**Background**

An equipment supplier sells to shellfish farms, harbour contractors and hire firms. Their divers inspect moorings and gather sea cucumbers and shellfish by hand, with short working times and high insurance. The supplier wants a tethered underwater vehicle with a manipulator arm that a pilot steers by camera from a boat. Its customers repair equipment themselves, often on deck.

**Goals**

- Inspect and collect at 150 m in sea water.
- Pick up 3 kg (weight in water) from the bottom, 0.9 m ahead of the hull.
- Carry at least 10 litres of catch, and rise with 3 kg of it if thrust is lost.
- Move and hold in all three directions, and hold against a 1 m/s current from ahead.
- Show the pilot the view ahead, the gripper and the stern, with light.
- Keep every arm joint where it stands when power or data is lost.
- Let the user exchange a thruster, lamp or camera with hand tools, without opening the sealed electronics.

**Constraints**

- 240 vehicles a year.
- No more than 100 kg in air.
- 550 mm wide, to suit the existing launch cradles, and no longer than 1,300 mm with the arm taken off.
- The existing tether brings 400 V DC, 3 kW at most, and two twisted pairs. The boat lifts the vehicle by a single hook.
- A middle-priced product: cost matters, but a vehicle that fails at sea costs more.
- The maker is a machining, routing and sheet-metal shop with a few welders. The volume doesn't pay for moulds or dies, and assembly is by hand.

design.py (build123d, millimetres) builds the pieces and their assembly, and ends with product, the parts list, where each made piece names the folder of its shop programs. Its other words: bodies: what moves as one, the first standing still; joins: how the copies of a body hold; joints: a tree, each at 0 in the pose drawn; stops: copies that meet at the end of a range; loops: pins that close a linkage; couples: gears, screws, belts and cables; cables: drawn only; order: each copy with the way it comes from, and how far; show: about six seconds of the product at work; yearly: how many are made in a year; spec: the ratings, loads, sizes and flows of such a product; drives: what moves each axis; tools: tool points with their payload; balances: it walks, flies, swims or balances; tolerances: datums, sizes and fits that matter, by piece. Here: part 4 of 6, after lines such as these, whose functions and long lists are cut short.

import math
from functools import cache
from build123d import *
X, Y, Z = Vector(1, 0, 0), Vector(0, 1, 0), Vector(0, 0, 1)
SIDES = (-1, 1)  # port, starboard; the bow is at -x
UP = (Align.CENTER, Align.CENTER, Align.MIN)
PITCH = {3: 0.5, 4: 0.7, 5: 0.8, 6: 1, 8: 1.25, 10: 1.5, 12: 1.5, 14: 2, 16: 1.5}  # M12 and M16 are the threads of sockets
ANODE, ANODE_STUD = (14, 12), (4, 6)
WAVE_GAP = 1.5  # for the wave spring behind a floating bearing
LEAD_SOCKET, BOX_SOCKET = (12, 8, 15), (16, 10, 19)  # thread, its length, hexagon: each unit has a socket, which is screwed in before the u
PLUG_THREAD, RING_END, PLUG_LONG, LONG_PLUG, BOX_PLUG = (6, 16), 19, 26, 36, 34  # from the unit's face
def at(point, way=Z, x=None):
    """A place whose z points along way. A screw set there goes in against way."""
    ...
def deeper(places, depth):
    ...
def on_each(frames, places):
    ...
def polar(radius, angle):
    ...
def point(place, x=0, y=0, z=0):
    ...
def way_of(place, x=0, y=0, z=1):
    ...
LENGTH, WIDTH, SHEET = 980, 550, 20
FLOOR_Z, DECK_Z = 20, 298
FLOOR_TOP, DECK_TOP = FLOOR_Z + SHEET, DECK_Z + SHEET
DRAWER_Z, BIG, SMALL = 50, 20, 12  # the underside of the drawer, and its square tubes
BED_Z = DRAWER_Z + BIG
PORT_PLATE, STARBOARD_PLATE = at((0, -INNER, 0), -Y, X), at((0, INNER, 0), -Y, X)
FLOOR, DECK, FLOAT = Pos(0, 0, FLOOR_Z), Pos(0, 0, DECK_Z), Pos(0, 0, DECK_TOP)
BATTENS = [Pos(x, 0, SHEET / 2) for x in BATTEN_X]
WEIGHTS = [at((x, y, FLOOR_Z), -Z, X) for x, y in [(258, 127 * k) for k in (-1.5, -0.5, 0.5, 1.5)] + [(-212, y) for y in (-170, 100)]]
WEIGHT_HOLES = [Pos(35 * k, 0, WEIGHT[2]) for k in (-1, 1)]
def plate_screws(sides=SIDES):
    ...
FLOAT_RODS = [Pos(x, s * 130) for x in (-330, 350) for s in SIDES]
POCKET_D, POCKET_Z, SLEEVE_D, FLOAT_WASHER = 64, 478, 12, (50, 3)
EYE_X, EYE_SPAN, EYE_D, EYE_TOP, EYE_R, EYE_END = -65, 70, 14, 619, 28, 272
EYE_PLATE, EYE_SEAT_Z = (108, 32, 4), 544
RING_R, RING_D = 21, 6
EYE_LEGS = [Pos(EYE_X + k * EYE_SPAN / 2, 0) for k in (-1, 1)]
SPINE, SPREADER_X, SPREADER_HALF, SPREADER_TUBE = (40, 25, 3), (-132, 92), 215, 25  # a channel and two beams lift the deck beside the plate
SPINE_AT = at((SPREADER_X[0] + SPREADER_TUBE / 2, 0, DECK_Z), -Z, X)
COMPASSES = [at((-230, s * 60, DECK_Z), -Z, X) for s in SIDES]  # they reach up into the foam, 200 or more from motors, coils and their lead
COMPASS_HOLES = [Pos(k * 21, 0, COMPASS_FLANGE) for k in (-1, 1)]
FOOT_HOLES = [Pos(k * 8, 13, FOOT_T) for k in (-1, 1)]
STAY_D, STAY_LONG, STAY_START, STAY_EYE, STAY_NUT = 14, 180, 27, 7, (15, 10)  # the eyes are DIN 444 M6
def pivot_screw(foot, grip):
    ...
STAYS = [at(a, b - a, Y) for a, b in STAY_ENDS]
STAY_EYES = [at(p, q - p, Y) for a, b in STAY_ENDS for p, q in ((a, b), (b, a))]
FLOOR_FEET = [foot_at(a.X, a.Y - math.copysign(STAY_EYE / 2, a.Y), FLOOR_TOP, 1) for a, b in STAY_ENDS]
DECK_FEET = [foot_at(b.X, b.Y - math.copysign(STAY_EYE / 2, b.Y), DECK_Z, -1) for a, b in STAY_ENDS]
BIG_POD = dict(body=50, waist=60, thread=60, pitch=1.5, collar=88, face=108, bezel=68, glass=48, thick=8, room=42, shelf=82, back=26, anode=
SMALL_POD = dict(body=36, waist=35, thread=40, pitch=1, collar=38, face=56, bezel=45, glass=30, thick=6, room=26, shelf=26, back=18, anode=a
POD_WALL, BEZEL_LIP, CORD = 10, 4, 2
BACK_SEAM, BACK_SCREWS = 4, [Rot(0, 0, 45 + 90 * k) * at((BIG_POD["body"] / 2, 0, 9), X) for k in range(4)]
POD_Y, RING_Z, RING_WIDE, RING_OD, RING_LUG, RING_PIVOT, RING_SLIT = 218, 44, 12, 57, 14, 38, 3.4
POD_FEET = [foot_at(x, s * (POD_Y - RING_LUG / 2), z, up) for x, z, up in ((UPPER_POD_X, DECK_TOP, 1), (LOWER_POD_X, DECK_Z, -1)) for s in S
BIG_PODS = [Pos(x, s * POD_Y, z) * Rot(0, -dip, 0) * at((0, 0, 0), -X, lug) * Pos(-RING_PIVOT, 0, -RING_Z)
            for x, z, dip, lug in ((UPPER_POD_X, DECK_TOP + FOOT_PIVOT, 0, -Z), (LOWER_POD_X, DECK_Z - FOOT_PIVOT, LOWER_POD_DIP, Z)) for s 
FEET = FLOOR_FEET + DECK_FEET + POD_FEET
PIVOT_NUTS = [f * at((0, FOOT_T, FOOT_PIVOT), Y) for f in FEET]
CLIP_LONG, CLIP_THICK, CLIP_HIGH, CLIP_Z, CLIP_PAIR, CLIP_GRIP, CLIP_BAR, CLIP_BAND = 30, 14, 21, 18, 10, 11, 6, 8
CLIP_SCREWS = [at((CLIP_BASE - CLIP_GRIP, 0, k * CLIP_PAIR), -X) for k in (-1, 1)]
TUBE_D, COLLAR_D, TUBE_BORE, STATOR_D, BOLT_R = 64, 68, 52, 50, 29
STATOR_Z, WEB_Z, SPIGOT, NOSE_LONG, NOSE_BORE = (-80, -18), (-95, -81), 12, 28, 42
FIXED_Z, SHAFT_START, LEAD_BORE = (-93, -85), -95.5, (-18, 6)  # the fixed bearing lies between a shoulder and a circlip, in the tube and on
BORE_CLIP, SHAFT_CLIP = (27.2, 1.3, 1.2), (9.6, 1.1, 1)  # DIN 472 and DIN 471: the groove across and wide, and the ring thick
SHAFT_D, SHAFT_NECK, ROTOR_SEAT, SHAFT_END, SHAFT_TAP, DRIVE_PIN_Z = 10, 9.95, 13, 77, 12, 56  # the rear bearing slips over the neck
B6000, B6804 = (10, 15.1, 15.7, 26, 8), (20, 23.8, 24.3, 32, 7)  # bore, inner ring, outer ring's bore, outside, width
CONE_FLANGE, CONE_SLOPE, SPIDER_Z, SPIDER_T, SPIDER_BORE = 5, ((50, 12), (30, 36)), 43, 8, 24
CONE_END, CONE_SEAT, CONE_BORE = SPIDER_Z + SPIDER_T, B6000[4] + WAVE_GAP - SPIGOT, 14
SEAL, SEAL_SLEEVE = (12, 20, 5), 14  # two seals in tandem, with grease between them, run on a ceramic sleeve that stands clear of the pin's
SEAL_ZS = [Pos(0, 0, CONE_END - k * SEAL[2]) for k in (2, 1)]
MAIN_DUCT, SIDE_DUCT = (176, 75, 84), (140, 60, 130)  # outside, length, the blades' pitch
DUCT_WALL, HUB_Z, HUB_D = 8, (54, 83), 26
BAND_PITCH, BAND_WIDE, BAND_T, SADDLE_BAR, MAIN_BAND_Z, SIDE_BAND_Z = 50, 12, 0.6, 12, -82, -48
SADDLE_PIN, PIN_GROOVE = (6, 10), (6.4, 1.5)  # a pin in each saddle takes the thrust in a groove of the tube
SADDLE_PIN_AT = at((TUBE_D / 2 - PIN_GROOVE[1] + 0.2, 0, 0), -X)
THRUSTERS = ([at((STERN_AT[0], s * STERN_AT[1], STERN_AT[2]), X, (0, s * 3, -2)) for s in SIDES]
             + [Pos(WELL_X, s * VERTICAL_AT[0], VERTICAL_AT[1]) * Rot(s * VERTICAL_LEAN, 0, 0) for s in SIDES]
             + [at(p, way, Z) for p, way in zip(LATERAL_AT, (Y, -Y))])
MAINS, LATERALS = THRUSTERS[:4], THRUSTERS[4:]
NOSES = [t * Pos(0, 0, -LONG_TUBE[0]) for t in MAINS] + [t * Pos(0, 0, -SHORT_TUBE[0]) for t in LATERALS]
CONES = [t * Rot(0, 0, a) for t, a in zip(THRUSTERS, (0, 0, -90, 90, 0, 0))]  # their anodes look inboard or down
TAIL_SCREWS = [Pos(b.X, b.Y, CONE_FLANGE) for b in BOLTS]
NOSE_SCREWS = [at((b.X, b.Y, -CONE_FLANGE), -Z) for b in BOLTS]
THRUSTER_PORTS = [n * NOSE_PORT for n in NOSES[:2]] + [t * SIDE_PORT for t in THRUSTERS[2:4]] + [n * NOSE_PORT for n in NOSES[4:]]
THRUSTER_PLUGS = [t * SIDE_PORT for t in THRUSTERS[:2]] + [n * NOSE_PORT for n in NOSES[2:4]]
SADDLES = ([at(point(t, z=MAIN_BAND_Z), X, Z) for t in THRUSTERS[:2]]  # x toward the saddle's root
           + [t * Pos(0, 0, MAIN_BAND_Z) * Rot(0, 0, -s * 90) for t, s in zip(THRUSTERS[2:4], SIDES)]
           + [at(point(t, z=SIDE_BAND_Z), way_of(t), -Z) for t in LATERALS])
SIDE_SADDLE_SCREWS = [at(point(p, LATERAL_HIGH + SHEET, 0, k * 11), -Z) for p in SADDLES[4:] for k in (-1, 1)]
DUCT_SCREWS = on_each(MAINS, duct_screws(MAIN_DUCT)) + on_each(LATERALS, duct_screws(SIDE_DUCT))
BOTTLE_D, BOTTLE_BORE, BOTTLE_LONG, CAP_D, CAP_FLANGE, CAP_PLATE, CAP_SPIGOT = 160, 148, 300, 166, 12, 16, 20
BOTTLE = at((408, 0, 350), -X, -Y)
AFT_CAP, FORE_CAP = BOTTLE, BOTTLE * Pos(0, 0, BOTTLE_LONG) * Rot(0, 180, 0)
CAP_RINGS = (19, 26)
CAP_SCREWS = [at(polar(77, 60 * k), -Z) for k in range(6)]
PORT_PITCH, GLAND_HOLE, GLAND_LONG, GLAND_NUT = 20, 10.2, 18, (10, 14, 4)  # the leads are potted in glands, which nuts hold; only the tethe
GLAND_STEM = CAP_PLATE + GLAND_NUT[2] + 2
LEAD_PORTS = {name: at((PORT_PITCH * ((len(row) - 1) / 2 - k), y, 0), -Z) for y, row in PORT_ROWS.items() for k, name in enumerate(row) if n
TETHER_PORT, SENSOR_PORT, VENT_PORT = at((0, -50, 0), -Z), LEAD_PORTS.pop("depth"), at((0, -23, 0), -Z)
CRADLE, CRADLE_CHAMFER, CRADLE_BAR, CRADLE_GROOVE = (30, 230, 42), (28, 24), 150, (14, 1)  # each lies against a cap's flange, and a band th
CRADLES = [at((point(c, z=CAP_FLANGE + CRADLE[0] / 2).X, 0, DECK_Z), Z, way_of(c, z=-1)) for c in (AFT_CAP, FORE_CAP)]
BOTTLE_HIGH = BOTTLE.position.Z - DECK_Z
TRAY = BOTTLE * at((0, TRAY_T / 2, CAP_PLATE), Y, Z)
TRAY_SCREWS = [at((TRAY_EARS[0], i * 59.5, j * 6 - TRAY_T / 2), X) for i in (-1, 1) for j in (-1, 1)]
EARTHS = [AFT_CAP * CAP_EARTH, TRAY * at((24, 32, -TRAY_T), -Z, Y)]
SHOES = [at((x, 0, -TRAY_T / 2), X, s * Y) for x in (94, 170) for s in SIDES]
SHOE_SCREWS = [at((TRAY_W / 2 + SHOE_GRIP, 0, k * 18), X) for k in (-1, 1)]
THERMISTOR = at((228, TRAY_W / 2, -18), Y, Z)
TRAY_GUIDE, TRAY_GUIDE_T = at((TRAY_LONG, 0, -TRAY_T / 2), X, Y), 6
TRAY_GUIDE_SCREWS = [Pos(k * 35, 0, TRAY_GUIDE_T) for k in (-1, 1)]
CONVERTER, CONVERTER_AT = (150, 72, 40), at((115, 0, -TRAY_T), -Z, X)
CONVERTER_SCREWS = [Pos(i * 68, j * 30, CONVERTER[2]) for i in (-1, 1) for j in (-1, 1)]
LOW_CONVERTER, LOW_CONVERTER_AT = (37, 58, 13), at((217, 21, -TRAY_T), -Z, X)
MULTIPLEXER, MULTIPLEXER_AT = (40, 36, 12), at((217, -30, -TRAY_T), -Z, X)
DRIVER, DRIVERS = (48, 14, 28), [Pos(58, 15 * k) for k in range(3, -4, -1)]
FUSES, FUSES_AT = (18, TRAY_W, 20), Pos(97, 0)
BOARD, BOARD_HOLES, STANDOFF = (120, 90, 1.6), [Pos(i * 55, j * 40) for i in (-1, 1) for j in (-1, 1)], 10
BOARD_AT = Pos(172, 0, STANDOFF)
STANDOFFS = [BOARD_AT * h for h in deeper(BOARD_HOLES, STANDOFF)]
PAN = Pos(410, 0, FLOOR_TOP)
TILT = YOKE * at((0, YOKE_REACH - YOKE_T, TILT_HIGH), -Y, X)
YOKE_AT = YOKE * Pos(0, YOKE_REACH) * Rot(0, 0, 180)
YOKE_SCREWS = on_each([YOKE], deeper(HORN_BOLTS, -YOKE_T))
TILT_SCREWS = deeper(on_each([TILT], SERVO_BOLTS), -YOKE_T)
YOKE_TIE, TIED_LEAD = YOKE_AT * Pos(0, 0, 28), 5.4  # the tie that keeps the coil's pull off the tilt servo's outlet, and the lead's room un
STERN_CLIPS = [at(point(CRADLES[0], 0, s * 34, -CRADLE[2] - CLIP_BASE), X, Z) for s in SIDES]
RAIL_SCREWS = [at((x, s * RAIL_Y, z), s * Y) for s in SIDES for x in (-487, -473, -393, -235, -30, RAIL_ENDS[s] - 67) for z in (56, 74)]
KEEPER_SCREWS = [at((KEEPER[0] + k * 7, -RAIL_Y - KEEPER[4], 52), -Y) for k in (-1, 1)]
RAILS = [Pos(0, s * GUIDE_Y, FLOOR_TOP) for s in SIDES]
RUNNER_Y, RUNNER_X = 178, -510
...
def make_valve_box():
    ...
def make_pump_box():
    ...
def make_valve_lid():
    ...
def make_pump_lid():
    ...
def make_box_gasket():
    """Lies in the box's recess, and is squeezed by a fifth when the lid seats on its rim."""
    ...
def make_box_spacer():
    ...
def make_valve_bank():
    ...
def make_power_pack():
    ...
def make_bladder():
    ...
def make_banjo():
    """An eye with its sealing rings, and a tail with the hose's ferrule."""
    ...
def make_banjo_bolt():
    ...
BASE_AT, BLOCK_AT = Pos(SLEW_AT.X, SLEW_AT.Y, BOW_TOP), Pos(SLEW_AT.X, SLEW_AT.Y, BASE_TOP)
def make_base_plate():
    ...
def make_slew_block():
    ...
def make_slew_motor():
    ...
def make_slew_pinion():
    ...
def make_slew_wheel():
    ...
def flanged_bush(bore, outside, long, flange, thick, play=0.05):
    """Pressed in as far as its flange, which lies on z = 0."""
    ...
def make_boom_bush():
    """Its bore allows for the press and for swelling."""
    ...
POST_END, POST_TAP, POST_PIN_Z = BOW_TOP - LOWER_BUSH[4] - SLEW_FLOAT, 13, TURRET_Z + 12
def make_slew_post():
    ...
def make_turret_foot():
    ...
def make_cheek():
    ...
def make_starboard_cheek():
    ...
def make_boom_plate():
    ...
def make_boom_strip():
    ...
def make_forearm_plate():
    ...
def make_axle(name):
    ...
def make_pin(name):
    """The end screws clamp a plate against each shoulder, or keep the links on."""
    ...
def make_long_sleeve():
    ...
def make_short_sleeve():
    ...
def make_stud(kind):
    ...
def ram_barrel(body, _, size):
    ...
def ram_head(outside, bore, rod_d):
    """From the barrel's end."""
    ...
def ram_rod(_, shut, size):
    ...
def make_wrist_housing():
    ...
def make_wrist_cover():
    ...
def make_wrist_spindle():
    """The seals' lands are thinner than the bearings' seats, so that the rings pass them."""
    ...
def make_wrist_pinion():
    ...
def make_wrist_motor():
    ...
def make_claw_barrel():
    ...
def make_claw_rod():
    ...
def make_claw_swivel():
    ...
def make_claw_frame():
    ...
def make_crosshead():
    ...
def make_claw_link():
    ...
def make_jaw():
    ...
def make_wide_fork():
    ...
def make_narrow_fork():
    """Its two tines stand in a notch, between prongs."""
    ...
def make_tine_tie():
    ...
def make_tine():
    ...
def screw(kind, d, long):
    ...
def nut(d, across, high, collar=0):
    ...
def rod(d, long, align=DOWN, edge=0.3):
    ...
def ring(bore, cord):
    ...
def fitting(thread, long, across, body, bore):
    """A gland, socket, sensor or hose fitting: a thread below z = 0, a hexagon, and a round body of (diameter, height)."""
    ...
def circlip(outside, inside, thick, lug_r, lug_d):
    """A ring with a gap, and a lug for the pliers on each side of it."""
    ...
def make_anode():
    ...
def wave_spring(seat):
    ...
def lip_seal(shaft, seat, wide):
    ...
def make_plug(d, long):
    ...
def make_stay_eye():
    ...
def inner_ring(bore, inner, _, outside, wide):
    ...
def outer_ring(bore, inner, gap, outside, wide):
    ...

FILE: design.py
def copies_of(piece, places):
    return [place * piece for place in places]


def along(x, y, z, way, up=Z):
    """The place of a tube that starts there and runs that way."""
    return at((x, y, z), up, way)


FLOAT_NUTS = [p for r in FLOAT_RODS for p in (r * at((0, 0, DECK_Z - 1.6), -Z), r * Pos(0, 0, POCKET_Z + FLOAT_WASHER[1]))]
BEARING_ZS = [Pos(0, 0, FIXED_Z[0]), Pos(0, 0, -SPIGOT)]
WRIST_BEARINGS = [Pos(0, 0, GEAR_FLOOR - B6804[4]), Pos(0, 0, -COVER_T)]
PINION_TURN = Rot(0, 0, 180 / PINION_TEETH - ROLL * WHEEL_TEETH / PINION_TEETH)
SLEW_PINION_TURN = Rot(0, 0, 90 + (180 + (90 - SLEW_ANGLE) * SLEW_TEETH[1]) / SLEW_TEETH[0])
FRONT_X, MESH_Z = BASKET_X[0] + SMALL, (BED_Z + BASKET_TOP) / 2 + MESH_T
BASKET_POSTS = [(x, s * (BAR_HALF + SMALL / 2)) for pair in zip(POST_X, (POST_X[0], WALL_X, POST_X[2])) for x, s in zip(pair, SIDES)] + [(CAGE_END - SMALL / 2, s * CAGE_Y) for s in SIDES]
BASKET_BARS = [(POST_X[2], LEVELS[0]), (POST_X[2], LEVELS[1]), (POST_X[0], LEVELS[1]), (WALL_X, LEVELS[0]), (WALL_X, LEVELS[1]), (POST_X[2], TIE_TOP - SMALL / 2)]
EARTH_WASHER = (8, 4.3, 0.5)
POD_SCREWS = [pivot_screw(f, RING_LUG) for f in POD_FEET]
STAY_SCREWS = [pivot_screw(f, STAY_EYE) for f in FLOOR_FEET + DECK_FEET]
CHEEK_SCREWS, CHEEK_DOWELS = both_ends(TURRET, CHEEK_BOLTS, OUTER_WIDE), both_ends(TURRET, CHEEK_PINS, OUTER_WIDE)
GLANDS = on_each([AFT_CAP], LEAD_PORTS.values())
TRAY_SHOES = on_each([TRAY], SHOES)
STRIP_SCREWS = both_ends(BOOM, STRIP_BOLTS, BOOM_WIDE)
BOOM_SCREWS = both_ends(BOOM, BOOM_SPACERS, BOOM_WIDE)
FOREARM_SCREWS = both_ends(FOREARM, FOREARM_SPACERS, OUTER_WIDE) + on_each([HOUSING], HOUSING_BOLTS)
VALVE_SCREWS = [BOXES[0] * Pos(x, y, 12) for x, y in VALVE_BOLTS]
PUMP_SCREWS = [BOXES[1] * at((x, y, -42), -Z) for x, y in PUMP_BOLTS]
BOARD_SCREWS = [TRAY * BOARD_AT * h for h in deeper(BOARD_HOLES, -BOARD[2])]
POST_SCREW = ARM * at((0, 0, POST_END - 2), -Z)
STUD_TOPS = [Pos(on_stud(DRAWER_STUD, "drawer", 1)), Pos(on_stud(FLOOR_STUD, "floor", 1))]
UNDER_STUDS = [DRAWER_STUD * at((0, 0, -BIG), -Z), FLOOR_STUD * at((0, 0, -SHEET - 2), -Z)]

if __name__ == "__main__":
    sunk_m5, head, lock_nut, large_washer = screw("ISO10642", 5, 40), ram_head(*SLIM_RAM), nut(6, 10, 5.2, 1.8), sleeve(22, 6.6, 2)
    assembly = Compound(children=[
        FLOOR * make_floor(),  # Floor-1
        DECK * make_deck(),  # Deck-1
        PORT_PLATE * make_port_plate(),  # Port plate-1
        STARBOARD_PLATE * make_starboard_plate(),  # Starboard plate-1
        *copies_of(make_batten(), BATTENS),  # Batten
        *copies_of(sunk_m5, plate_screws()),  # Plate screw
        *copies_of(sunk_m5, FLOOR_SCREWS),  # Floor screw
        *copies_of(sunk_m5, DECK_SCREWS),  # Deck screw
        *copies_of(make_trim_weight(), WEIGHTS),  # Trim weight
        *copies_of(screw("ISO10642", 5, 35), on_each(WEIGHTS, WEIGHT_HOLES)),  # Weight screw
        FLOAT * make_float(),  # Float-1
        *copies_of(make_float_sleeve(), deeper(FLOAT_RODS, -DECK_TOP)),  # Float sleeve
        *copies_of(make_float_washer(), deeper(FLOAT_RODS, -POCKET_Z)),  # Float washer
        *copies_of(rod(8, 210), deeper(FLOAT_RODS, -POCKET_Z - 14)),  # Float rod
        *copies_of(sleeve(16, 8.4, 1.6), deeper(FLOAT_RODS, 1.6 - DECK_Z)),  # Rod washer
        *copies_of(nut(8, 13, 6.8, 2.4), FLOAT_NUTS),  # Float nut
        Pos(EYE_X, 0, EYE_END) * make_lifting_eye(),  # Lifting eye-1
        Pos(EYE_X, 0, EYE_SEAT_Z) * make_eye_plate(),  # Eye plate-1
        EYE_LEGS[0] * Pos(-6, 0, EYE_SEAT_Z + EYE_PLATE[2] + RING_D / 2) * ring(2 * RING_R - RING_D, RING_D),  # Tether ring-1
        *copies_of(make_eye_sleeve(), deeper(EYE_LEGS, -DECK_Z)),  # Eye sleeve
        SPINE_AT * make_spreader_spine(),  # Spreader spine-1
        *copies_of(make_tube("spreader_beam"), [along(x, -SPREADER_HALF, DECK_Z - SPREADER_TUBE / 2, Y) for x in SPREADER_X]),  # Spreader beam
        *copies_of(sleeve(28, 15, 2.5), deeper(EYE_LEGS, SPINE[2] + 2.5 - DECK_Z)),  # Eye washer
        *copies_of(nut(14, 21, 12.8, 4.2), [leg * at((0, 0, DECK_Z - SPINE[2] - 2.5), -Z) for leg in EYE_LEGS]),  # Eye nut
        *copies_of(make_compass(), COMPASSES),  # Compass
        *copies_of(screw("ISO4762", 4, 12), on_each(COMPASSES, COMPASS_HOLES)),  # Compass screw
        *copies_of(make_anode(), ANODES),  # Anode
        *copies_of(make_foot(), FEET),  # Foot
        *copies_of(screw("ISO4762", 4, 12), on_each(FEET, FOOT_HOLES)),  # Foot screw
        *copies_of(make_stay(), deeper(STAYS, -STAY_START)),  # Stay
        *copies_of(make_stay_eye(), STAY_EYES),  # Stay eye
        *copies_of(make_stay_nut(), on_each(STAYS, [Pos(0, 0, z) for z in (STAY_START - STAY_NUT[1], STAY_START + STAY_LONG)])),  # Stay nut
        *copies_of(screw("ISO4762", 6, 20), STAY_SCREWS),  # Stay screw
        *copies_of(lock_nut, PIVOT_NUTS),  # Pivot nut
        RAILS[0] * make_port_guide(),  # Port guide-1
        RAILS[1] * make_starboard_guide(),  # Starboard guide-1
        RAILS[0] * make_port_rail(),  # Port rail-1
        RAILS[1] * make_starboard_rail(),  # Starboard rail-1
        *copies_of(screw("ISO10642", 4, 12), RAIL_SCREWS),  # Rail screw
        KEEPER_AT * make_chain_keeper(),  # Chain keeper-1
        *copies_of(screw("ISO7380", 4, 16), KEEPER_SCREWS),  # Keeper screw
        BED_AT * make_chain_bed(),  # Chain bed-1
        # Thrusters: stern, vertical, sideways
        *copies_of(make_long_tube(), MAINS),  # Long tube
        *copies_of(make_short_tube(), LATERALS),  # Short tube
        *copies_of(make_nose_cap(), NOSES),  # Nose cap
        *copies_of(make_tail_cone(), CONES),  # Tail cone
        *copies_of(ring(48, CORD), [p for t, n in zip(THRUSTERS, NOSES) for p in (t * Pos(0, 0, -6), n * Pos(0, 0, 6))]),  # Thruster O-ring
        *copies_of(screw("ISO4762", 3, 12), on_each(THRUSTERS, TAIL_SCREWS)),  # Tail screw
        *copies_of(screw("ISO4762", 3, 12), on_each(NOSES, NOSE_SCREWS)),  # Nose screw
        *copies_of(sleeve(STATOR_D - 0.04, 30, STATOR_Z[1] - STATOR_Z[0]), deeper(THRUSTERS, -STATOR_Z[0])),  # Stator
        *copies_of(sleeve(29, ROTOR_SEAT + 0.04, STATOR_Z[1] - STATOR_Z[0]), deeper(THRUSTERS, -STATOR_Z[0])),  # Rotor
        *copies_of(make_propeller_shaft(), THRUSTERS),  # Propeller shaft
        *copies_of(inner_ring(*B6000), on_each(THRUSTERS, BEARING_ZS)),  # Shaft bearing inner
        *copies_of(outer_ring(*B6000), on_each(THRUSTERS, BEARING_ZS)),  # Shaft bearing outer
        *copies_of(circlip(BORE_CLIP[0], 22, BORE_CLIP[2], 11, 3.8), deeper(THRUSTERS, -FIXED_Z[1])),  # Bore circlip
        *copies_of(circlip(13.2, SHAFT_CLIP[0], SHAFT_CLIP[2], 6.3, 2.8), deeper(THRUSTERS, SHAFT_CLIP[2] - FIXED_Z[0])),  # Shaft circlip
        *copies_of(wave_spring(B6000[3]), deeper(THRUSTERS, WAVE_GAP - CONE_SEAT)),  # Shaft wave spring
        *copies_of(make_seal_sleeve(), deeper(THRUSTERS, SEAL_SLEEVE - CONE_END - 2)),  # Seal sleeve
        *copies_of(lip_seal(*SEAL), on_each(THRUSTERS, SEAL_ZS)),  # Shaft seal
        *copies_of(make_main_spider(), deeper(MAINS, -SPIDER_Z)),  # Main spider
        *copies_of(make_side_spider(), deeper(LATERALS, -SPIDER_Z)),  # Side spider
        *copies_of(make_main_duct(), MAINS),  # Main duct
        *copies_of(make_side_duct(), LATERALS),  # Side duct
        *copies_of(screw("ISO7380", 3, 14), DUCT_SCREWS),  # Duct screw
        *copies_of(propeller(MAIN_DUCT), MAINS),  # Main propeller
        *copies_of(propeller(SIDE_DUCT), LATERALS),  # Side propeller
        *copies_of(rod(3, 20, UP), on_each(THRUSTERS, [at((-10, 0, DRIVE_PIN_Z), X)])),  # Drive pin
        *copies_of(screw("ISO4762", 5, 16), deeper(THRUSTERS, -HUB_Z[1])),  # Propeller screw
        *copies_of(sleeve(COLLAR_D + 2.4, COLLAR_D, 3), deeper(NOSES[:4], -2)),  # Lead tie
        *copies_of(make_plug(12, 8), THRUSTER_PLUGS + [AFT_CAP * VENT_PORT]),  # Plug
        *copies_of(make_plug(*FILL_PLUG), FILL_PLUGS),  # Fill plug
        *copies_of(bulkhead_socket(*LEAD_SOCKET), THRUSTER_PORTS),  # Lead socket
        *copies_of(bulkhead_socket(*LEAD_SOCKET, pins=False), POD_PORTS),  # Pod socket
        *copies_of(inner_plug(LEAD_SOCKET[0]), INNER_PLUGS),  # Inner plug
        *copies_of(lead_plug(LEAD_SOCKET[0], 16, 14, LONG_PLUG, hexagon=True), LONG_PLUGS),  # Long plug
        *copies_of(lead_plug(LEAD_SOCKET[0], 15.5, 12, PLUG_LONG), LEAD_PLUGS),  # Lead plug
        *copies_of(make_stern_saddle(), SADDLES[:2]),  # Stern saddle
        *copies_of(make_well_saddle(), SADDLES[2:4]),  # Well saddle
        *copies_of(make_side_saddle(), SADDLES[4:]),  # Side saddle
        *copies_of(rod(*SADDLE_PIN, UP), deeper(on_each(SADDLES, [SADDLE_PIN_AT]), SADDLE_PIN[1])),  # Saddle pin
        *copies_of(band(TUBE_D / 2, BAR_END, SHEET, BAND_WIDE), on_each(SADDLES, [Pos(0, 0, z) for z in BAND_ZS])),  # Thruster band
        # Bow cameras and lamps
        *copies_of(make_camera_body(), PODS[:2]),  # Bow camera body
        *copies_of(screw("ISO7380", 3, 6), on_each(BIG_PODS[:2], BACK_SCREWS)),  # Camera back screw
        *copies_of(make_pod_body(), PODS[2:4]),  # Bow lamp body
        *copies_of(make_pod_bezel(), BIG_PODS[:2]),  # Bow camera bezel
        *copies_of(make_pod_bezel(), BIG_PODS[2:]),  # Bow lamp bezel
        *copies_of(rod(BIG_POD["glass"], BIG_POD["thick"]), deeper(BIG_PODS, -BIG_POD["face"])),  # Bow window
        *copies_of(ring(BIG_POD["glass"], CORD), deeper(BIG_PODS, 1.7 - BIG_POD["face"])),  # Bow window O-ring
        *copies_of(pod_insert(lens=True, **BIG_POD), deeper(BIG_PODS[:2], -BIG_POD["shelf"])),  # Bow camera module
        *copies_of(pod_insert(lens=False, **BIG_POD), deeper(BIG_PODS[2:], -BIG_POD["shelf"])),  # Bow LED module
        *copies_of(make_pod_ring(), deeper(BIG_PODS, -RING_Z)),  # Pod ring
        *copies_of(screw("ISO4762", 6, 25), POD_SCREWS),  # Pod screw
        # Wrist camera, pan and tilt camera, stern lamps
        *copies_of(make_small_body(), PODS[4:]),  # Small body
        *copies_of(make_small_bezel(), SMALL_PODS),  # Small bezel
        *copies_of(rod(SMALL_POD["glass"], SMALL_POD["thick"]), deeper(SMALL_PODS, -SMALL_POD["face"])),  # Small window
        *copies_of(ring(SMALL_POD["glass"], CORD), deeper(SMALL_PODS, 1.7 - SMALL_POD["face"])),  # Small window O-ring
        *copies_of(pod_insert(lens=True, **SMALL_POD), deeper(SMALL_PODS[:2], -SMALL_POD["shelf"])),  # Small camera module
        *copies_of(pod_insert(lens=False, **SMALL_POD), deeper(SMALL_PODS[2:], -SMALL_POD["shelf"])),  # Stern LED module
        *copies_of(make_camera_saddle(), CLIPS),  # Camera saddle
        *copies_of(screw("ISO4762", 3, 16), on_each(CLIPS[:2], CLIP_SCREWS)),  # Saddle screw
        *copies_of(screw("ISO4762", 3, 20), on_each(STERN_CLIPS, CLIP_SCREWS)),  # Stern lamp screw
        *copies_of(band(SMALL_POD["body"] / 2, SMALL_POD["body"] / 2 + CLIP_BAR, CLIP_THICK, CLIP_BAND), CLIPS),  # Camera band
        *copies_of(make_servo_case(), [PAN, TILT]),  # Servo case
        *copies_of(make_servo_horn(), [PAN, TILT]),  # Servo horn
        YOKE_AT * make_yoke(),  # Yoke-1
        YOKE_TIE * make_yoke_tie(),  # Yoke tie-1
        *copies_of(screw("ISO10642", 4, 30), PAN_SCREWS),  # Pan screw
        *copies_of(screw("ISO7380", 3, 8), YOKE_SCREWS),  # Yoke screw
        *copies_of(screw("ISO10642", 4, 12), TILT_SCREWS),  # Tilt screw
        # Electronics bottle
        BOTTLE * make_bottle_tube(),  # Bottle tube-1
        AFT_CAP * make_aft_cap(),  # Aft cap-1
        FORE_CAP * make_fore_cap(),  # Fore cap-1
        *copies_of(ring(144, CORD), on_each([AFT_CAP, FORE_CAP], [Pos(0, 0, z) for z in CAP_RINGS])),  # Cap O-ring
        *copies_of(screw("ISO10642", 3, 20), on_each([AFT_CAP, FORE_CAP], CAP_SCREWS)),  # Cap screw
        AFT_CAP * TETHER_PORT * fitting(16, CAP_PLATE + 4, 22, (21, 30), 0),  # Tether socket-1
        AFT_CAP * SENSOR_PORT * fitting(12, 14, 17, (14, 14), 0),  # Depth sensor-1
        *copies_of(fitting(GLAND_NUT[0], GLAND_STEM, GLAND_NUT[1], (12, GLAND_LONG), 0), GLANDS),  # Gland
        *copies_of(nut(*GLAND_NUT), deeper(GLANDS, CAP_PLATE + GLAND_NUT[2])),  # Gland nut
        *copies_of(make_cradle(), CRADLES),  # Cradle
        *copies_of(band(BOTTLE_D / 2, BOTTLE_HIGH + CRADLE[2] - CRADLE_GROOVE[1], CRADLE_BAR, BAND_WIDE), [at(point(c, z=BOTTLE_HIGH), X, -Z) for c in CRADLES]),  # Bottle band
        TRAY * make_tray(),  # Tray-1
        *copies_of(screw("ISO4762", 4, 20), on_each([TRAY], TRAY_SCREWS)),  # Tray screw
        *copies_of(make_heat_shoe(), TRAY_SHOES),  # Heat shoe
        *copies_of(screw("ISO4762", 4, 20), on_each(TRAY_SHOES, SHOE_SCREWS)),  # Shoe screw
        *copies_of(make_heat_pad(), TRAY_SHOES),  # Heat pad
        TRAY * THERMISTOR * make_earth_lug(),  # Thermistor-1
        TRAY * THERMISTOR * Pos(0, 0, 0.8) * screw("ISO4762", 4, 8),  # Thermistor screw-1
        TRAY * TRAY_GUIDE * make_tray_guide(),  # Tray guide-1
        *copies_of(screw("ISO7380", 4, 16), on_each([TRAY * TRAY_GUIDE], TRAY_GUIDE_SCREWS)),  # Tray guide screw
        TRAY * CONVERTER_AT * make_converter(),  # Main converter-1
        *copies_of(screw("ISO4762", 4, 50), on_each([TRAY * CONVERTER_AT], CONVERTER_SCREWS)),  # Converter screw
        *copies_of(sleeve(*EARTH_WASHER), EARTHS),  # Earth washer
        *copies_of(make_earth_lug(), deeper(EARTHS, -EARTH_WASHER[2])),  # Earth lug
        *copies_of(screw("ISO4762", 4, 8), deeper(EARTHS, -EARTH_WASHER[2] - 0.8)),  # Earth screw
        TRAY * LOW_CONVERTER_AT * block(*LOW_CONVERTER),  # Low converter-1
        TRAY * FUSES_AT * block(*FUSES),  # Fuse block-1
        *copies_of(block(*DRIVER), on_each([TRAY], DRIVERS)),  # Motor driver
        TRAY * MULTIPLEXER_AT * block(*MULTIPLEXER),  # Video multiplexer-1
        *copies_of(make_standoff(), on_each([TRAY], STANDOFFS)),  # Standoff
        TRAY * BOARD_AT * make_control_board(),  # Control board-1
        *copies_of(screw("ISO7380", 3, 8), BOARD_SCREWS),  # Board screw
        # Drawer
        along(RUNNER_X, -RUNNER_Y, DRAWER_Z + BIG / 2, X) * make_tube("runner"),  # Runner-1

        along(RUNNER_X, RUNNER_Y, DRAWER_Z + BIG / 2, X) * make_tube("short_runner"),  # Short runner-1
        *copies_of(make_tube("cross_tube"), [along(x, -CROSS_HALF, DRAWER_Z + BIG / 2, Y) for x in PLAIN_CROSS_X]),  # Cross tube
        *copies_of(make_drilled_cross_tube(), [along(x, -CROSS_HALF, DRAWER_Z + BIG / 2, Y) for x in DRILLED_CROSS_X]),  # Drilled cross tube
        *copies_of(make_crush_sleeve(), [Pos(x, y, DRAWER_Z) for x in DRILLED_CROSS_X for y in CRUSH_YS]),  # Crush sleeve
        along(BOW_X, -BOW_HALF, BOW_Z, Y) * make_bow_tube(),  # Bow tube-1
        *copies_of(make_tube("bow_diagonal"), [along(BOW_X, s * BOW_HALF, BOW_Z, polar(1, s * BOW_FLARE), s * Z) for s in SIDES]),  # Bow diagonal
        *copies_of(make_tube("bow_stub"), [along(BOW_X + BOW_RUN, s * BOW_WIDE, BOW_Z, X, s * Z) for s in SIDES]),  # Bow stub
        *copies_of(make_tube("bow_beam"), [along(BOW_X + BIG / 2, s * BEAM_Y, BOW_Z, X) for s in SIDES]),  # Bow beam
        *copies_of(make_bow_post(), BOW_POSTS),  # Bow post
        along(BOW_X, -TUBES["bow_rail"][1] / 2, BOW_TOP - SMALL / 2, Y) * make_tube("bow_rail"),  # Bow rail-1
        *copies_of(make_tube("basket_rail"), [along(BASKET_X[0], s * (BAR_HALF + SMALL / 2), z, X) for z in LEVELS for s in SIDES]),  # Basket rail
        *copies_of(make_tube("basket_post"), [along(x, y, BED_Z + SMALL, Z, X) for x, y in BASKET_POSTS]),  # Basket post
        *copies_of(make_tube("basket_bar"), [along(x, -BAR_HALF, z, Y) for x, z in BASKET_BARS]),  # Basket bar
        *copies_of(make_tube("basket_rib"), [along(POST_X[0], s * BEAM_Y, BED_Z + BIG, Z, X) for s in SIDES]),  # Basket rib
        *copies_of(make_tube("cage_rail"), [along(BASKET_X[1], s * CAGE_Y, z, X) for z in LEVELS for s in SIDES]),  # Cage rail
        *copies_of(make_tube("cage_bar"), [along(CAGE_END - SMALL / 2, -CAGE_BAR_HALF, z, Y) for z in LEVELS]),  # Cage bar
        *copies_of(make_tube("cage_tie"), [along(BASKET_X[1], s * CAGE_Y, TIE_TOP - SMALL / 2, X) for s in SIDES]),  # Cage tie
        *copies_of(make_tube("cage_brace"), [along(BRACE_X, s * CAGE_Y, TIE_TOP, X.rotate(Axis.Y, -BRACE_RISE), -Y) for s in SIDES]),  # Cage brace
        *copies_of(make_side_mesh(), [at((FRONT_X + 2 + SIDE_MESH[0] / 2, s * BAR_HALF, MESH_Z), -s * Y, X) for s in SIDES]),  # Side mesh
        at(((WALL_X + POST_X[2] - SMALL) / 2, -BAR_HALF, BED_Z + BIG + SHORT_MESH[1] / 2), Y, X) * make_short_mesh(),  # Short mesh-1
        at((WALL_X - SMALL / 2, 0, MESH_Z), -X, Y) * make_back_mesh(),  # Back mesh-1
        Pos(BOW_END + 1 + FLOOR_MESH[0] / 2, 0, BED_Z) * make_floor_mesh(),  # Floor mesh-1
        at((FRONT_X, 0, BED_Z), X, Y) * make_front_sheet(),  # Front sheet-1
        SWAY_BAR * make_sway_bar(),  # Sway bar-1
        *copies_of(sunk_m5, SIDE_SADDLE_SCREWS[:2]),  # Sway bar screw
        *copies_of(make_float_bearer(), on_each(BEARERS, [Pos(0, s * BEARER_Y) for s in SIDES])),  # Float bearer
        *copies_of(make_gusset(), [at((CAGE_END, s * (CAGE_BAR_HALF + GUSSET[1] / 2), DRAWER_Z), -Y, X) for s in SIDES]),  # Gusset
        TRIM_FLOATS[0] * make_trim_float(0),  # Trim float-1
        TRIM_FLOATS[1] * make_trim_float(1),  # Aft trim float-1
        TRIM_FLOATS[0] * Pos(0, 0, TRIM_HIGH) * make_float_lid(0),  # Float lid-1
        TRIM_FLOATS[1] * Pos(0, 0, TRIM_HIGH) * make_float_lid(1),  # Aft float lid-1
        *copies_of(rod(6, TRIM_ROD), deeper(TRIM_NUTS, BEARER[2] + TRIM_HIGH + FLOAT_LID_T - TRIM_ROD)),  # Trim float rod
        *copies_of(lock_nut, TRIM_NUTS),  # Trim float nut
        CHAIN_ARM * make_chain_arm(),  # Chain arm-1
        CHAIN_AT * make_lower_chain(),  # Lower chain run-1
        CHAIN_AT * make_upper_chain(),  # Upper chain run-1
        *copies_of(screw("ISO7380", 4, 12), CHAIN_FIXED),  # Chain bed screw
        *copies_of(screw("ISO7380", 4, 16), CHAIN_MOVING),  # Chain arm screw
        BOXES[0] * make_valve_box(),  # Valve box-1
        BOXES[1] * make_pump_box(),  # Pump box-1
        BOXES[0] * make_valve_lid(),  # Valve lid-1
        BOXES[1] * make_pump_lid(),  # Pump lid-1
        *copies_of(make_box_gasket(), [b * Pos(0, 0, -s * GASKET_SEAT / 2) for b, s in zip(BOXES, SIDES)]),  # Box gasket
        *copies_of(screw("ISO10642", 4, 25), LID_SCREWS),  # Lid screw
        *copies_of(make_box_spacer(), [Pos(s.position.X, s.position.Y, BED_Z) for s in BOX_SCREWS]),  # Box spacer
        *copies_of(screw("ISO4762", 6, 55), BOX_SCREWS),  # Box screw
        BOXES[0] * make_valve_bank(),  # Valve bank-1
        *copies_of(screw("ISO4762", 4, 20), VALVE_SCREWS),  # Valve screw
        BOXES[1] * make_power_pack(),  # Power pack-1
        *copies_of(screw("ISO4762", 4, 50), PUMP_SCREWS),  # Pump screw
        BOXES[1] * Pos(*BLADDER_AT) * make_bladder(),  # Bladder-1
        *copies_of(bulkhead_socket(*BOX_SOCKET), BOX_PORTS),  # Box socket
        *copies_of(inner_plug(BOX_SOCKET[0]), BOX_INNER_PLUGS),  # Box inner plug
        *copies_of(lead_plug(BOX_SOCKET[0], 21, 16, BOX_PLUG), BOX_PORTS),  # Box plug
        *copies_of(fitting(5, 5, 9, (8.5, FITTING_LONG), 2.5), MAIN_FITTINGS),  # Main fitting
        *copies_of(fitting(5, 5, 8, (7.5, FITTING_LONG), 2), FITTINGS),  # Hose fitting
        *copies_of(make_banjo(), BANJOS),  # Banjo
        *copies_of(make_banjo_bolt(), BANJOS),  # Banjo bolt
        PUSH[0] * ram_barrel(*DRAWER_RAM),  # Drawer barrel-1
        PUSH[0] * Pos(0, 0, DRAWER_RAM[0] - RAM_HEAD) * ram_head(*STOUT_RAM),  # Drawer head-1
        PUSH[1] * ram_rod(*DRAWER_RAM),  # Drawer rod-1
        DRAWER_STUD * make_stud("drawer"),  # Drawer stud-1
        FLOOR_STUD * make_stud("floor"),  # Floor stud-1
        *copies_of(sleeve(12, 6.4, 1.6), STUD_TOPS),  # Stud washer
        STUD_TOPS[0] * Pos(0, 0, 1.6) * screw("ISO7380", 6, 45),  # Drawer stud screw-1
        STUD_TOPS[1] * Pos(0, 0, 1.6) * screw("ISO4762", 6, 80),  # Floor stud screw-1
        UNDER_STUDS[1] * Pos(0, 0, -2) * large_washer,  # Floor stud washer-1
        *copies_of(lock_nut, UNDER_STUDS),  # Stud nut
        # Slew
        BASE_AT * make_base_plate(),  # Base plate-1
        *copies_of(screw("ISO4762", 6, 20), BASE_SCREWS),  # Base screw
        BLOCK_AT * make_slew_block(),  # Slew block-1
        *copies_of(screw("ISO4762", 5, 20), BLOCK_SCREWS),  # Block screw
        *copies_of(rod(*BLOCK_DOWEL, UP), deeper(BLOCK_DOWELS, BLOCK_DOWEL[1])),  # Block dowel
        ARM * Pos(0, 0, BLOCK_TOP) * flanged_bush(*UPPER_BUSH),  # Upper bush-1
        ARM * at((0, 0, BOW_TOP), -Z) * flanged_bush(*LOWER_BUSH),  # Lower bush-1
        ARM * make_slew_post(),  # Slew post-1
        POST_SCREW * Pos(0, 0, -2) * large_washer,  # Post washer-1
        POST_SCREW * screw("ISO4762", 6, 12),  # Post screw-1
        ARM * Pos(0, 0, BASE_TOP) * sleeve(30, POST_TOE + 0.2, 1),  # Thrust washer-1
        ARM * Pos(0, 0, SLEW_GEAR_Z) * make_slew_wheel(),  # Slew wheel-1
        SLEW_MOTOR * make_slew_motor(),  # Slew motor-1
        SLEW_MOTOR * SLEW_PINION_TURN * motor_shaft(SLEW_SHAFT, SLEW_GEAR_Z + SLEW_FACE - BOW_TOP, SLEW_FACE),  # Slew motor shaft-1
        SLEW_MOTOR * Pos(0, 0, SLEW_GEAR_Z - BOW_TOP) * SLEW_PINION_TURN * make_slew_pinion(),  # Slew pinion-1
        *copies_of(screw("ISO4762", 4, 12), on_each([SLEW_MOTOR], SLEW_MOTOR_SCREWS)),  # Slew motor screw
        *copies_of(rod(*STOP_PIN, UP), deeper(STOP_HOLES, STOP_DEEP)),  # Stop pin
        ARM * Pos(0, 0, TURRET_Z) * make_turret_foot(),  # Turret foot-1
        ARM * at((0, -25, POST_PIN_Z), Y) * rod(5, 50, UP),  # Turret pin-1
        TURRET * Pos(0, 0, OUTER_GAP / 2) * make_cheek(),  # Cheek-1
        TURRET * Pos(0, 0, -OUTER_WIDE / 2) * make_starboard_cheek(),  # Starboard cheek-1
        *copies_of(rod(*CHEEK_DOWEL, UP), deeper(CHEEK_DOWELS, CHEEK_DOWEL[1])),  # Cheek dowel
        *copies_of(screw("ISO10642", 4, 16), CHEEK_SCREWS),  # Cheek screw
        # Boom and forearm
        *copies_of(make_pin("long_pin"), LONG_PINS),  # Long pin
        *copies_of(make_pin("short_pin"), SHORT_PINS),  # Short pin
        *copies_of(screw("ISO7380", 5, 10), PIN_SCREWS),  # Pin screw
        *copies_of(make_long_sleeve(), [p for pin in LONG_PINS[1::2] for p in both_ends(pin, [(0, 0)], EYE_WIDE + 0.2)]),  # Long sleeve
        *copies_of(make_short_sleeve(), [p for pin in SHORT_PINS for p in both_ends(pin, [(0, 0)], EYE_WIDE + 0.2)]),  # Short sleeve
        *copies_of(make_boom_plate(), deeper([BOOM], BOOM_WIDE / 2) + deeper([BOOM], -BOOM_GAP / 2)),  # Boom plate
        *copies_of(make_boom_bush(), both_ends(BOOM, [(0, 0), (BOOM_LONG, 0)], BOOM_WIDE)),  # Boom bush
        *copies_of(make_boom_strip(), STRIP_PLACES),  # Boom strip
        *copies_of(screw("ISO7380", 3, 10), STRIP_SCREWS),  # Strip screw
        *copies_of(make_axle("boom_spacer"), [BOOM * Pos(*s) for s in BOOM_SPACERS]),  # Boom spacer
        *copies_of(screw("ISO7380", 4, 12), BOOM_SCREWS),  # Boom screw
        LIFT[0] * ram_barrel(*LIFT_RAM),  # Shoulder barrel-1
        LIFT[0] * Pos(0, 0, LIFT_RAM[0] - RAM_HEAD) * head,  # Shoulder head-1
        LIFT[1] * ram_rod(*LIFT_RAM),  # Shoulder rod-1
        FOLD[0] * ram_barrel(*FOLD_RAM),  # Elbow barrel-1
        FOLD[0] * Pos(0, 0, FOLD_RAM[0] - RAM_HEAD) * head,  # Elbow head-1
        FOLD[1] * ram_rod(*FOLD_RAM),  # Elbow rod-1
        *copies_of(make_forearm_plate(), deeper([FOREARM], -OUTER_GAP / 2) + deeper([FOREARM], OUTER_WIDE / 2)),  # Forearm plate
        *copies_of(make_axle("forearm_spacer"), [FOREARM * Pos(*s) for s in FOREARM_SPACERS]),  # Forearm spacer
        *copies_of(screw("ISO7380", 4, 12), FOREARM_SCREWS),  # Forearm screw
        # Wrist and claw
        HOUSING * make_wrist_housing(),  # Wrist housing-1
        HOUSING * make_wrist_cover(),  # Wrist cover-1
        *copies_of(screw("ISO7380", 3, 16), on_each([HOUSING], COVER_SCREWS)),  # Cover screw
        *copies_of(rod(*COVER_DOWEL, UP), on_each([HOUSING], deeper(COVER_DOWELS, COVER_DOWEL[1] - DOWEL_OUT))),  # Cover dowel
        MOTOR_AT * make_wrist_motor(),  # Wrist motor-1
        MOTOR_AT * PINION_TURN * motor_shaft(MOTOR_SHAFT, GEAR_Z[1] - WEB_END, GEAR_Z[1] - GEAR_Z[0]),  # Wrist motor shaft-1
        *copies_of(screw("ISO4762", 3, 20), on_each([HOUSING], MOTOR_SCREWS)),  # Motor screw
        HOUSING * Pos(MOTOR_X, 0, GEAR_Z[0]) * PINION_TURN * make_wrist_pinion(),  # Wrist pinion-1
        CLAW * make_wrist_spindle(),  # Wrist spindle-1
        *copies_of(inner_ring(*B6804), on_each([HOUSING], WRIST_BEARINGS)),  # Wrist bearing inner
        *copies_of(outer_ring(*B6804), on_each([HOUSING], WRIST_BEARINGS)),  # Wrist bearing outer
        HOUSING * Pos(0, 0, COVER_SEAT - COVER_T - WRIST_SHIM[2]) * sleeve(*WRIST_SHIM),  # Wrist shim-1
        *copies_of(lip_seal(*WRIST_SEAL), [HOUSING * Pos(0, 0, z) for z in WRIST_SEAL_ZS]),  # Wrist seal
        CLAW * make_claw_barrel(),  # Claw barrel-1
        CLAW * make_claw_rod(),  # Claw rod-1
        HOUSING * make_claw_swivel(),  # Claw swivel-1
        *copies_of(screw("ISO10642", 3, 16), on_each([HOUSING], SWIVEL_SCREWS)),  # Swivel screw
        CLAW * make_claw_frame(),  # Claw frame-1
        *copies_of(screw("ISO10642", 5, 16), on_each([CLAW], FRAME_SCREWS)),  # Claw frame screw
        CLAW * Pos(0, 0, CROSS_Z) * make_crosshead(),  # Crosshead-1
        CROSS_PIN * make_pin("cross_pin"),  # Cross pin-1
        *copies_of(make_claw_link(), LINKS),  # Claw link
        *copies_of(make_jaw(), JAWS),  # Jaw
        *copies_of(make_axle("jaw_pin"), JAWS),  # Jaw pin
        *copies_of(make_axle("link_pin"), LINK_PINS),  # Link pin
        *copies_of(sleeve(*CLAW_WASHER), CLAW_WASHERS),  # Claw washer
        *copies_of(screw("ISO7380", 3, 6), CLAW_SCREWS),  # Claw screw
        JAWS[0] * FORK * make_wide_fork(),  # Wide fork-1
        JAWS[1] * FORK * make_narrow_fork(),  # Narrow fork-1
        *copies_of(make_tine(), [j * Pos(0, 0, z) for j, gap in zip(JAWS, TINE_GAPS) for z in (-gap / 2 - TINE_T, gap / 2)]),  # Tine
        JAWS[1] * TINE_TIE * make_tine_tie(),  # Tine tie-1
        *copies_of(screw("ISO10642", 4, 12), on_each(JAWS, FORK_SCREWS)),  # Fork screw
    ])


# ==== The product =================================================================================================
def n(name, *numbers):
    return [f"{name}-{k}" for k in numbers]


def first(name, count, start=1):
    return n(name, *range(start, start + count))


def share(name, k, count):
    """The copies that belong to unit k, from 0, when each unit has so many."""
    return first(name, count, k * count + 1)


def one(*names):
    return [f"{name}-1" for name in names]


def xyz(v):
    return [round(c, 5) for c in Vector(v)]


def put(names, way=Z, travel=60, **words):
    return {"put": [names] if isinstance(names, str) else names, "from": xyz(way), "travel": travel, **words}


def bring(names, *moves):
    """A step whose way in has corners; the moves lead from its place outward."""
    return {"put": [names] if isinstance(names, str) else names, "path": [xyz(m) for m in moves]}


def fasten(name, places, numbers=None, travel=70):
    """Steps for screws or fittings, each from its head's side; those that point the same way go in together."""
    ways = {}
    for k in numbers or range(1, len(places) + 1):
        ways.setdefault(tuple(round(c, 4) + 0 for c in way_of(places[k - 1])), []).append(f"{name}-{k}")
    return [put(names, way, travel) for way, names in ways.items()]


def span(k, count):
    return range(k * count + 1, (k + 1) * count + 1)


def group(name, *steps):
    return {"group": name, "steps": [s for step in steps for s in (step if isinstance(step, list) else [step])]}


def start(name):
    return {"put": [name]}


def wound(names):
    return {"put": names, "in_place": "wound"}


def hinge(name, on, moves, place, axis=None, **words):
    return {"name": name, "type": "hinge", "on": on, "moves": moves, "at": xyz(place.position), "axis": xyz(axis or way_of(place)), **words}


def slide(name, on, moves, place, ends, axis=None):
    return {"name": name, "type": "slide", "on": on, "moves": moves, "at": xyz(place.position), "axis": xyz(axis or way_of(place)), "range": [round(e, 2) for e in ends]}


def thread(male, d, a, b, pitch=None):
    return {"male": male, "d": d, "pitch": pitch or PITCH[d], "from": xyz(a), "to": xyz(b)}


def tapped(places, d, depth):
    return [thread(False, d, p.position, point(p, z=-depth)) for p in places]


YELLOW, WHITE, BLACK, GREY, STEEL = "#f2a400 paint", "white plastic", "#17181a anodised aluminium", "#4a4e53 anodised aluminium", "stainless steel"
ALU, SHEET_ALU, SS, PE, POM = "aluminium 6061-T6", "aluminium 5052-H32", "stainless steel 316", "HDPE", "acetal (POM)"
MADE = [
    (PE, WHITE, ["Floor", "Deck", "Port plate", "Starboard plate", "Batten", "Port guide", "Starboard guide", "Stern saddle", "Well saddle", "Side saddle", "Cradle"]),
    (PE, "black plastic", ["Chain bed", "Tray guide"]),
    ("foam", YELLOW, ["Float", "Trim float"]),  # hard closed-cell foam for 150 m, whose epoxy skin under the paint is left out
    ("foam", "black paint", ["Aft trim float"]),
    (SS, YELLOW, ["Lifting eye", "Eye plate", "Spreader spine", "Spreader beam", "Foot", "Stay", "Stay nut", "Claw link", "Wide fork", "Narrow fork", "Tine", "Tine tie", "Port rail", "Starboard rail", "Chain keeper",
                  "Cheek", "Starboard cheek"]),
    (SS, STEEL, ["Float sleeve", "Float washer", "Eye sleeve", "Propeller shaft", "Box spacer", "Drawer stud", "Floor stud", "Slew post", "Slew wheel",
                 "Long pin", "Short pin", "Wrist spindle", "Cross pin", "Jaw pin", "Link pin"]),
    (ALU, YELLOW, ["Runner", "Short runner", "Cross tube", "Drilled cross tube", "Crush sleeve", "Bow tube", "Bow diagonal", "Bow stub", "Bow beam", "Bow post", "Bow rail", "Basket rail", "Basket post", "Basket bar",
                   "Basket rib", "Cage rail", "Cage bar", "Cage tie", "Cage brace", "Sway bar", "Float bearer", "Chain arm", "Pod ring", "Valve lid", "Pump lid", "Turret foot"]),
    (SHEET_ALU, YELLOW, ["Front sheet", "Gusset", "Float lid", "Aft float lid"]),
    (SHEET_ALU, "aluminium", ["Side mesh", "Short mesh", "Back mesh", "Floor mesh"]),
    (SS, "#62666b stainless steel", ["Long tube"]),
    (ALU, GREY, ["Bow lamp body"]),
    (ALU, BLACK, ["Short tube", "Nose cap", "Tail cone", "Main spider", "Side spider", "Bow lamp bezel", "Small body", "Small bezel", "Yoke", "Bottle tube", "Aft cap", "Fore cap", "Base plate", "Slew block",
                  "Boom plate", "Boom strip", "Boom spacer", "Forearm plate", "Forearm spacer", "Wrist housing", "Wrist cover", "Claw frame", "Crosshead", "Jaw"]),
    (ALU, "#9a9da2 anodised aluminium", ["Bow camera body", "Bow camera bezel"]),
    (POM, "black plastic", ["Main duct", "Side duct", "Camera saddle", "Boom bush", "Long sleeve", "Short sleeve"]),
    (POM, "#f2a400 plastic", ["Valve box", "Pump box"]),  # the bladder keeps their oil at the sea's pressure
    (ALU, "aluminium", ["Tray", "Heat shoe"]),
    ("phosphor bronze", "bronze", ["Slew pinion", "Wrist pinion"]),
    ("rubber NBR", "black rubber", ["Box gasket"]),
    ("FR4", "green", ["Control board"]),
]
STANDARD = {  # in A4 stainless steel; screws that go into metal without a lock nut are set with medium thread-locker, but those of the earth and the bottle's caps with conductive paste
    "ISO10642 M3x16": ["Swivel screw"], "ISO10642 M3x20": ["Cap screw"], "ISO10642 M4x12": ["Rail screw", "Tilt screw", "Fork screw"], "ISO10642 M4x16": ["Cheek screw"],
    "ISO10642 M4x25": ["Lid screw"], "ISO10642 M4x30": ["Pan screw"],
    "ISO10642 M5x16": ["Claw frame screw"], "ISO10642 M5x35": ["Weight screw"], "ISO10642 M5x40": ["Plate screw", "Floor screw", "Deck screw", "Sway bar screw"],
    "ISO4762 M3x12": ["Tail screw", "Nose screw"], "ISO4762 M3x16": ["Saddle screw"], "ISO4762 M3x20": ["Motor screw", "Stern lamp screw"], "ISO4762 M4x8": ["Earth screw", "Thermistor screw"],
    "ISO4762 M4x12": ["Foot screw", "Slew motor screw", "Compass screw"], "ISO4762 M4x20": ["Valve screw", "Tray screw", "Shoe screw"], "ISO4762 M4x50": ["Pump screw", "Converter screw"],
    "ISO4762 M5x16": ["Propeller screw"], "ISO4762 M5x20": ["Block screw"], "ISO4762 M6x12": ["Post screw"], "ISO4762 M6x20": ["Stay screw", "Base screw"], "ISO4762 M6x25": ["Pod screw"],
    "ISO4762 M6x55": ["Box screw"], "ISO4762 M6x80": ["Floor stud screw"], "ROD M6x205": ["Trim float rod"],
    "ISO7380 M3x6": ["Claw screw", "Camera back screw"], "ISO7380 M3x8": ["Yoke screw", "Board screw"], "ISO7380 M3x10": ["Strip screw"], "ISO7380 M3x14": ["Duct screw"], "ISO7380 M3x16": ["Cover screw"],
    "ISO7380 M4x12": ["Boom screw", "Forearm screw", "Chain bed screw"], "ISO7380 M4x16": ["Keeper screw", "Chain arm screw", "Tray guide screw"], "ISO7380 M5x10": ["Pin screw"],
    "ISO7380 M6x45": ["Drawer stud screw"], "ROD M8x210": ["Float rod"], "ISO7089 M6": ["Stud washer"], "ISO7089 M8": ["Rod washer"], "ISO7089 M14": ["Eye washer"],
    "ISO7040 M6": ["Stud nut", "Pivot nut", "Trim float nut"], "ISO7040 M8": ["Float nut"], "ISO7040 M14": ["Eye nut"],
    "ISO2338 3x12": ["Cover dowel"], "ISO2338 3x20": ["Drive pin"], "ISO2338 5x50": ["Turret pin"], "ISO2338 6x10": ["Saddle pin"], "ISO2338 6x16": ["Block dowel", "Cheek dowel"], "ISO2338 8x20": ["Stop pin"],
}
BEARINGS = {"Shaft": "BEARING 6000", "Wrist": "BEARING 6804"}


def bought(name, material, finish, grams=None, threads=None, **words):
    return {"bought": name, "material": material, "finish": finish, **({"grams": grams} if grams else {}), **({"threads": threads} if threads else {}), **words}


def stem(d, long):
    return [thread(True, d, (0, 0, 0), (0, 0, -long))]


def coupling(d, male):
    """The fine thread between a socket and its plug's ring."""
    return [thread(male, d, *[(0, 0, z) for z in PLUG_THREAD[::-1 if male else 1]], 1)]


pieces = {name: {"folder": name.lower().replace(" ", "_"), "material": material, "finish": finish} for material, finish, names in MADE for name in names}
pieces |= {name: bought(size, SS, STEEL) for size, names in STANDARD.items() for name in names}
pieces |= {f"{use} bearing {ring}": bought(size, "stainless steel 420", STEEL) for use, size in BEARINGS.items() for ring in ("inner", "outer")}
for name, folder in {"Bow lamp body": "pod_body", "Bow camera bezel": "pod_bezel", "Bow lamp bezel": "pod_bezel"}.items():
    pieces[name]["folder"] = folder
for name in ("Rail screw", "Cheek screw", "Cheek dowel"):
    pieces[name]["finish"] = YELLOW

for pod, names in ((BIG_POD, ("Bow camera", "Bow lamp")), (SMALL_POD, ("Small",))):
    for name in names:
        pieces[f"{name} body"]["threads"] = [thread(True, pod["thread"], (0, 0, pod["face"]), (0, 0, pod["collar"] + 4), pod["pitch"])]
        pieces[f"{name} bezel"]["threads"] = [thread(False, pod["thread"], (0, 0, pod["collar"] + 1), (0, 0, pod["face"] - 4), pod["pitch"])]
SLEW_UNIT = "sealed hydraulic gearmotor 42: gear motor 0.2 cm3, spring-applied brake and 100:1 planetary gearbox, keyed shaft 10, 15 N m, 100 bar"
WRIST_UNIT = "sealed hydraulic gearmotor 32: gear motor 0.1 cm3, spring-applied brake and 100:1 planetary gearbox, keyed shaft 8, 7.5 N m, 100 bar"
pieces |= {
    "Thruster O-ring": bought("ORING 48x2", "rubber NBR", "black rubber"),
    "Bow window O-ring": bought("ORING 48x2", "rubber NBR", "black rubber"),
    "Small window O-ring": bought("ORING 30x2", "rubber NBR", "black rubber"),
    "Cap O-ring": bought("ORING 144x2", "rubber NBR", "black rubber"),
    "Shaft seal": bought("spring-energised lip seal 12 x 20 x 5, FKM, 20 bar", "rubber FKM", "black rubber", 3),
    "Seal sleeve": bought("zirconia wear sleeve 10 x 12 x 14, plunge-ground to Ra 0.2", "zirconia ceramic", "white plastic", 3),
    "Wrist seal": bought("spring-energised lip seal 20 x 28 x 4, FKM, 20 bar", "rubber FKM", "black rubber", 3),
    "Shaft wave spring": bought("wave spring for a 26 mm bearing seat, 2.5 free, 45 N at 1.5", "stainless spring steel 301", STEEL, 0.4, flexible=True),
    "Bore circlip": bought("circlip DIN 472 26 x 1.2, stainless", "stainless spring steel 301", STEEL, 1.6, flexible=True),
    "Shaft circlip": bought("circlip DIN 471 10 x 1, stainless", "stainless spring steel 301", STEEL, 0.4, flexible=True),
    "Wrist shim": bought("shim ring 27 x 31.8 for a 32 mm bearing seat, A4, 0.3 to 0.7 picked for 0.05 of end float", SS, STEEL),
    "Heat pad": bought("heat-conducting gap pad 60 x 25 x 1, 3 W/m K, with adhesive and a slip film on its outer face", "rubber silicone", "grey rubber", 4),
    "Thermistor": bought("ring-lug thermistor M4, NTC 10k", "brass C360", "nickel", 1),
    "Anode": bought("zinc button anode 14 x 12 with M4 stud", "zinc", "zinc", 13, stem(*ANODE_STUD)),
    "Upper bush": bought("flanged bush 20 x 23 x 11.5 of fibre-filled polymer, for 80 MPa under water", "PPS-GF40", "black plastic"),
    "Lower bush": bought("flanged bush 16 x 18 x 9 of fibre-filled polymer, for 80 MPa under water", "PPS-GF40", "black plastic"),
    "Trim weight": bought("coated lead trim weight 2.5 kg", "lead", "grey paint", 2500),
    "Tether ring": bought("welded round ring 6 x 36, A4", SS, STEEL, 30),
    "Stay eye": bought("eye bolt DIN 444 LB M6 x 40, A4", SS, STEEL, 13, [thread(True, 6, (0, 0, 40), (0, 0, 9))]),
    "Post washer": bought("large washer ISO 7094 M6, A4", SS, STEEL),
    "Floor stud washer": bought("large washer ISO 7094 M6, A4", SS, STEEL),
    "Claw washer": bought("large washer ISO 7093 M3, A4", SS, STEEL),
    "Thrust washer": bought("polymer thrust washer 16 x 30 x 1", POM, "black plastic"),
    "Earth lug": bought("crimp ring terminal M4, 1.5 mm2", "brass C360", "nickel", 1),
    "Earth washer": bought("toothed washer DIN 6798 A M4, A4", SS, STEEL),
    "Stator": bought("frameless brushless motor 50 x 62 with thermal protector, 48 V 350 W, 1.7 N m at 2000 rpm", "electrical steel M270-35A", "copper", 550),
    "Rotor": bought("frameless brushless motor 50 x 62 with thermal protector, 48 V 350 W, 1.7 N m at 2000 rpm", "electrical steel M270-35A", "nickel", 240),
    "Main propeller": bought("four-blade duct propeller 152 x 84, bore 10, pin drive", "PA6-GF30", "#e08a00 plastic"),
    "Side propeller": bought("four-blade duct propeller 116 x 130, bore 10, pin drive", "PA6-GF30", "black plastic"),
    "Lead tie": bought("cable tie 3 x 250", "PA6", WHITE, 1),
    "Yoke tie": bought("cable tie 3 x 150", "PA6", WHITE, 0.5),
    "Plug": bought("screw plug M12 x 1.5 with O-ring, A4", SS, STEEL, 12, stem(12, 8)),
    "Fill plug": bought("sealing screw M8 x 14 with O-ring, A4", SS, STEEL, 8, stem(*FILL_PLUG)),
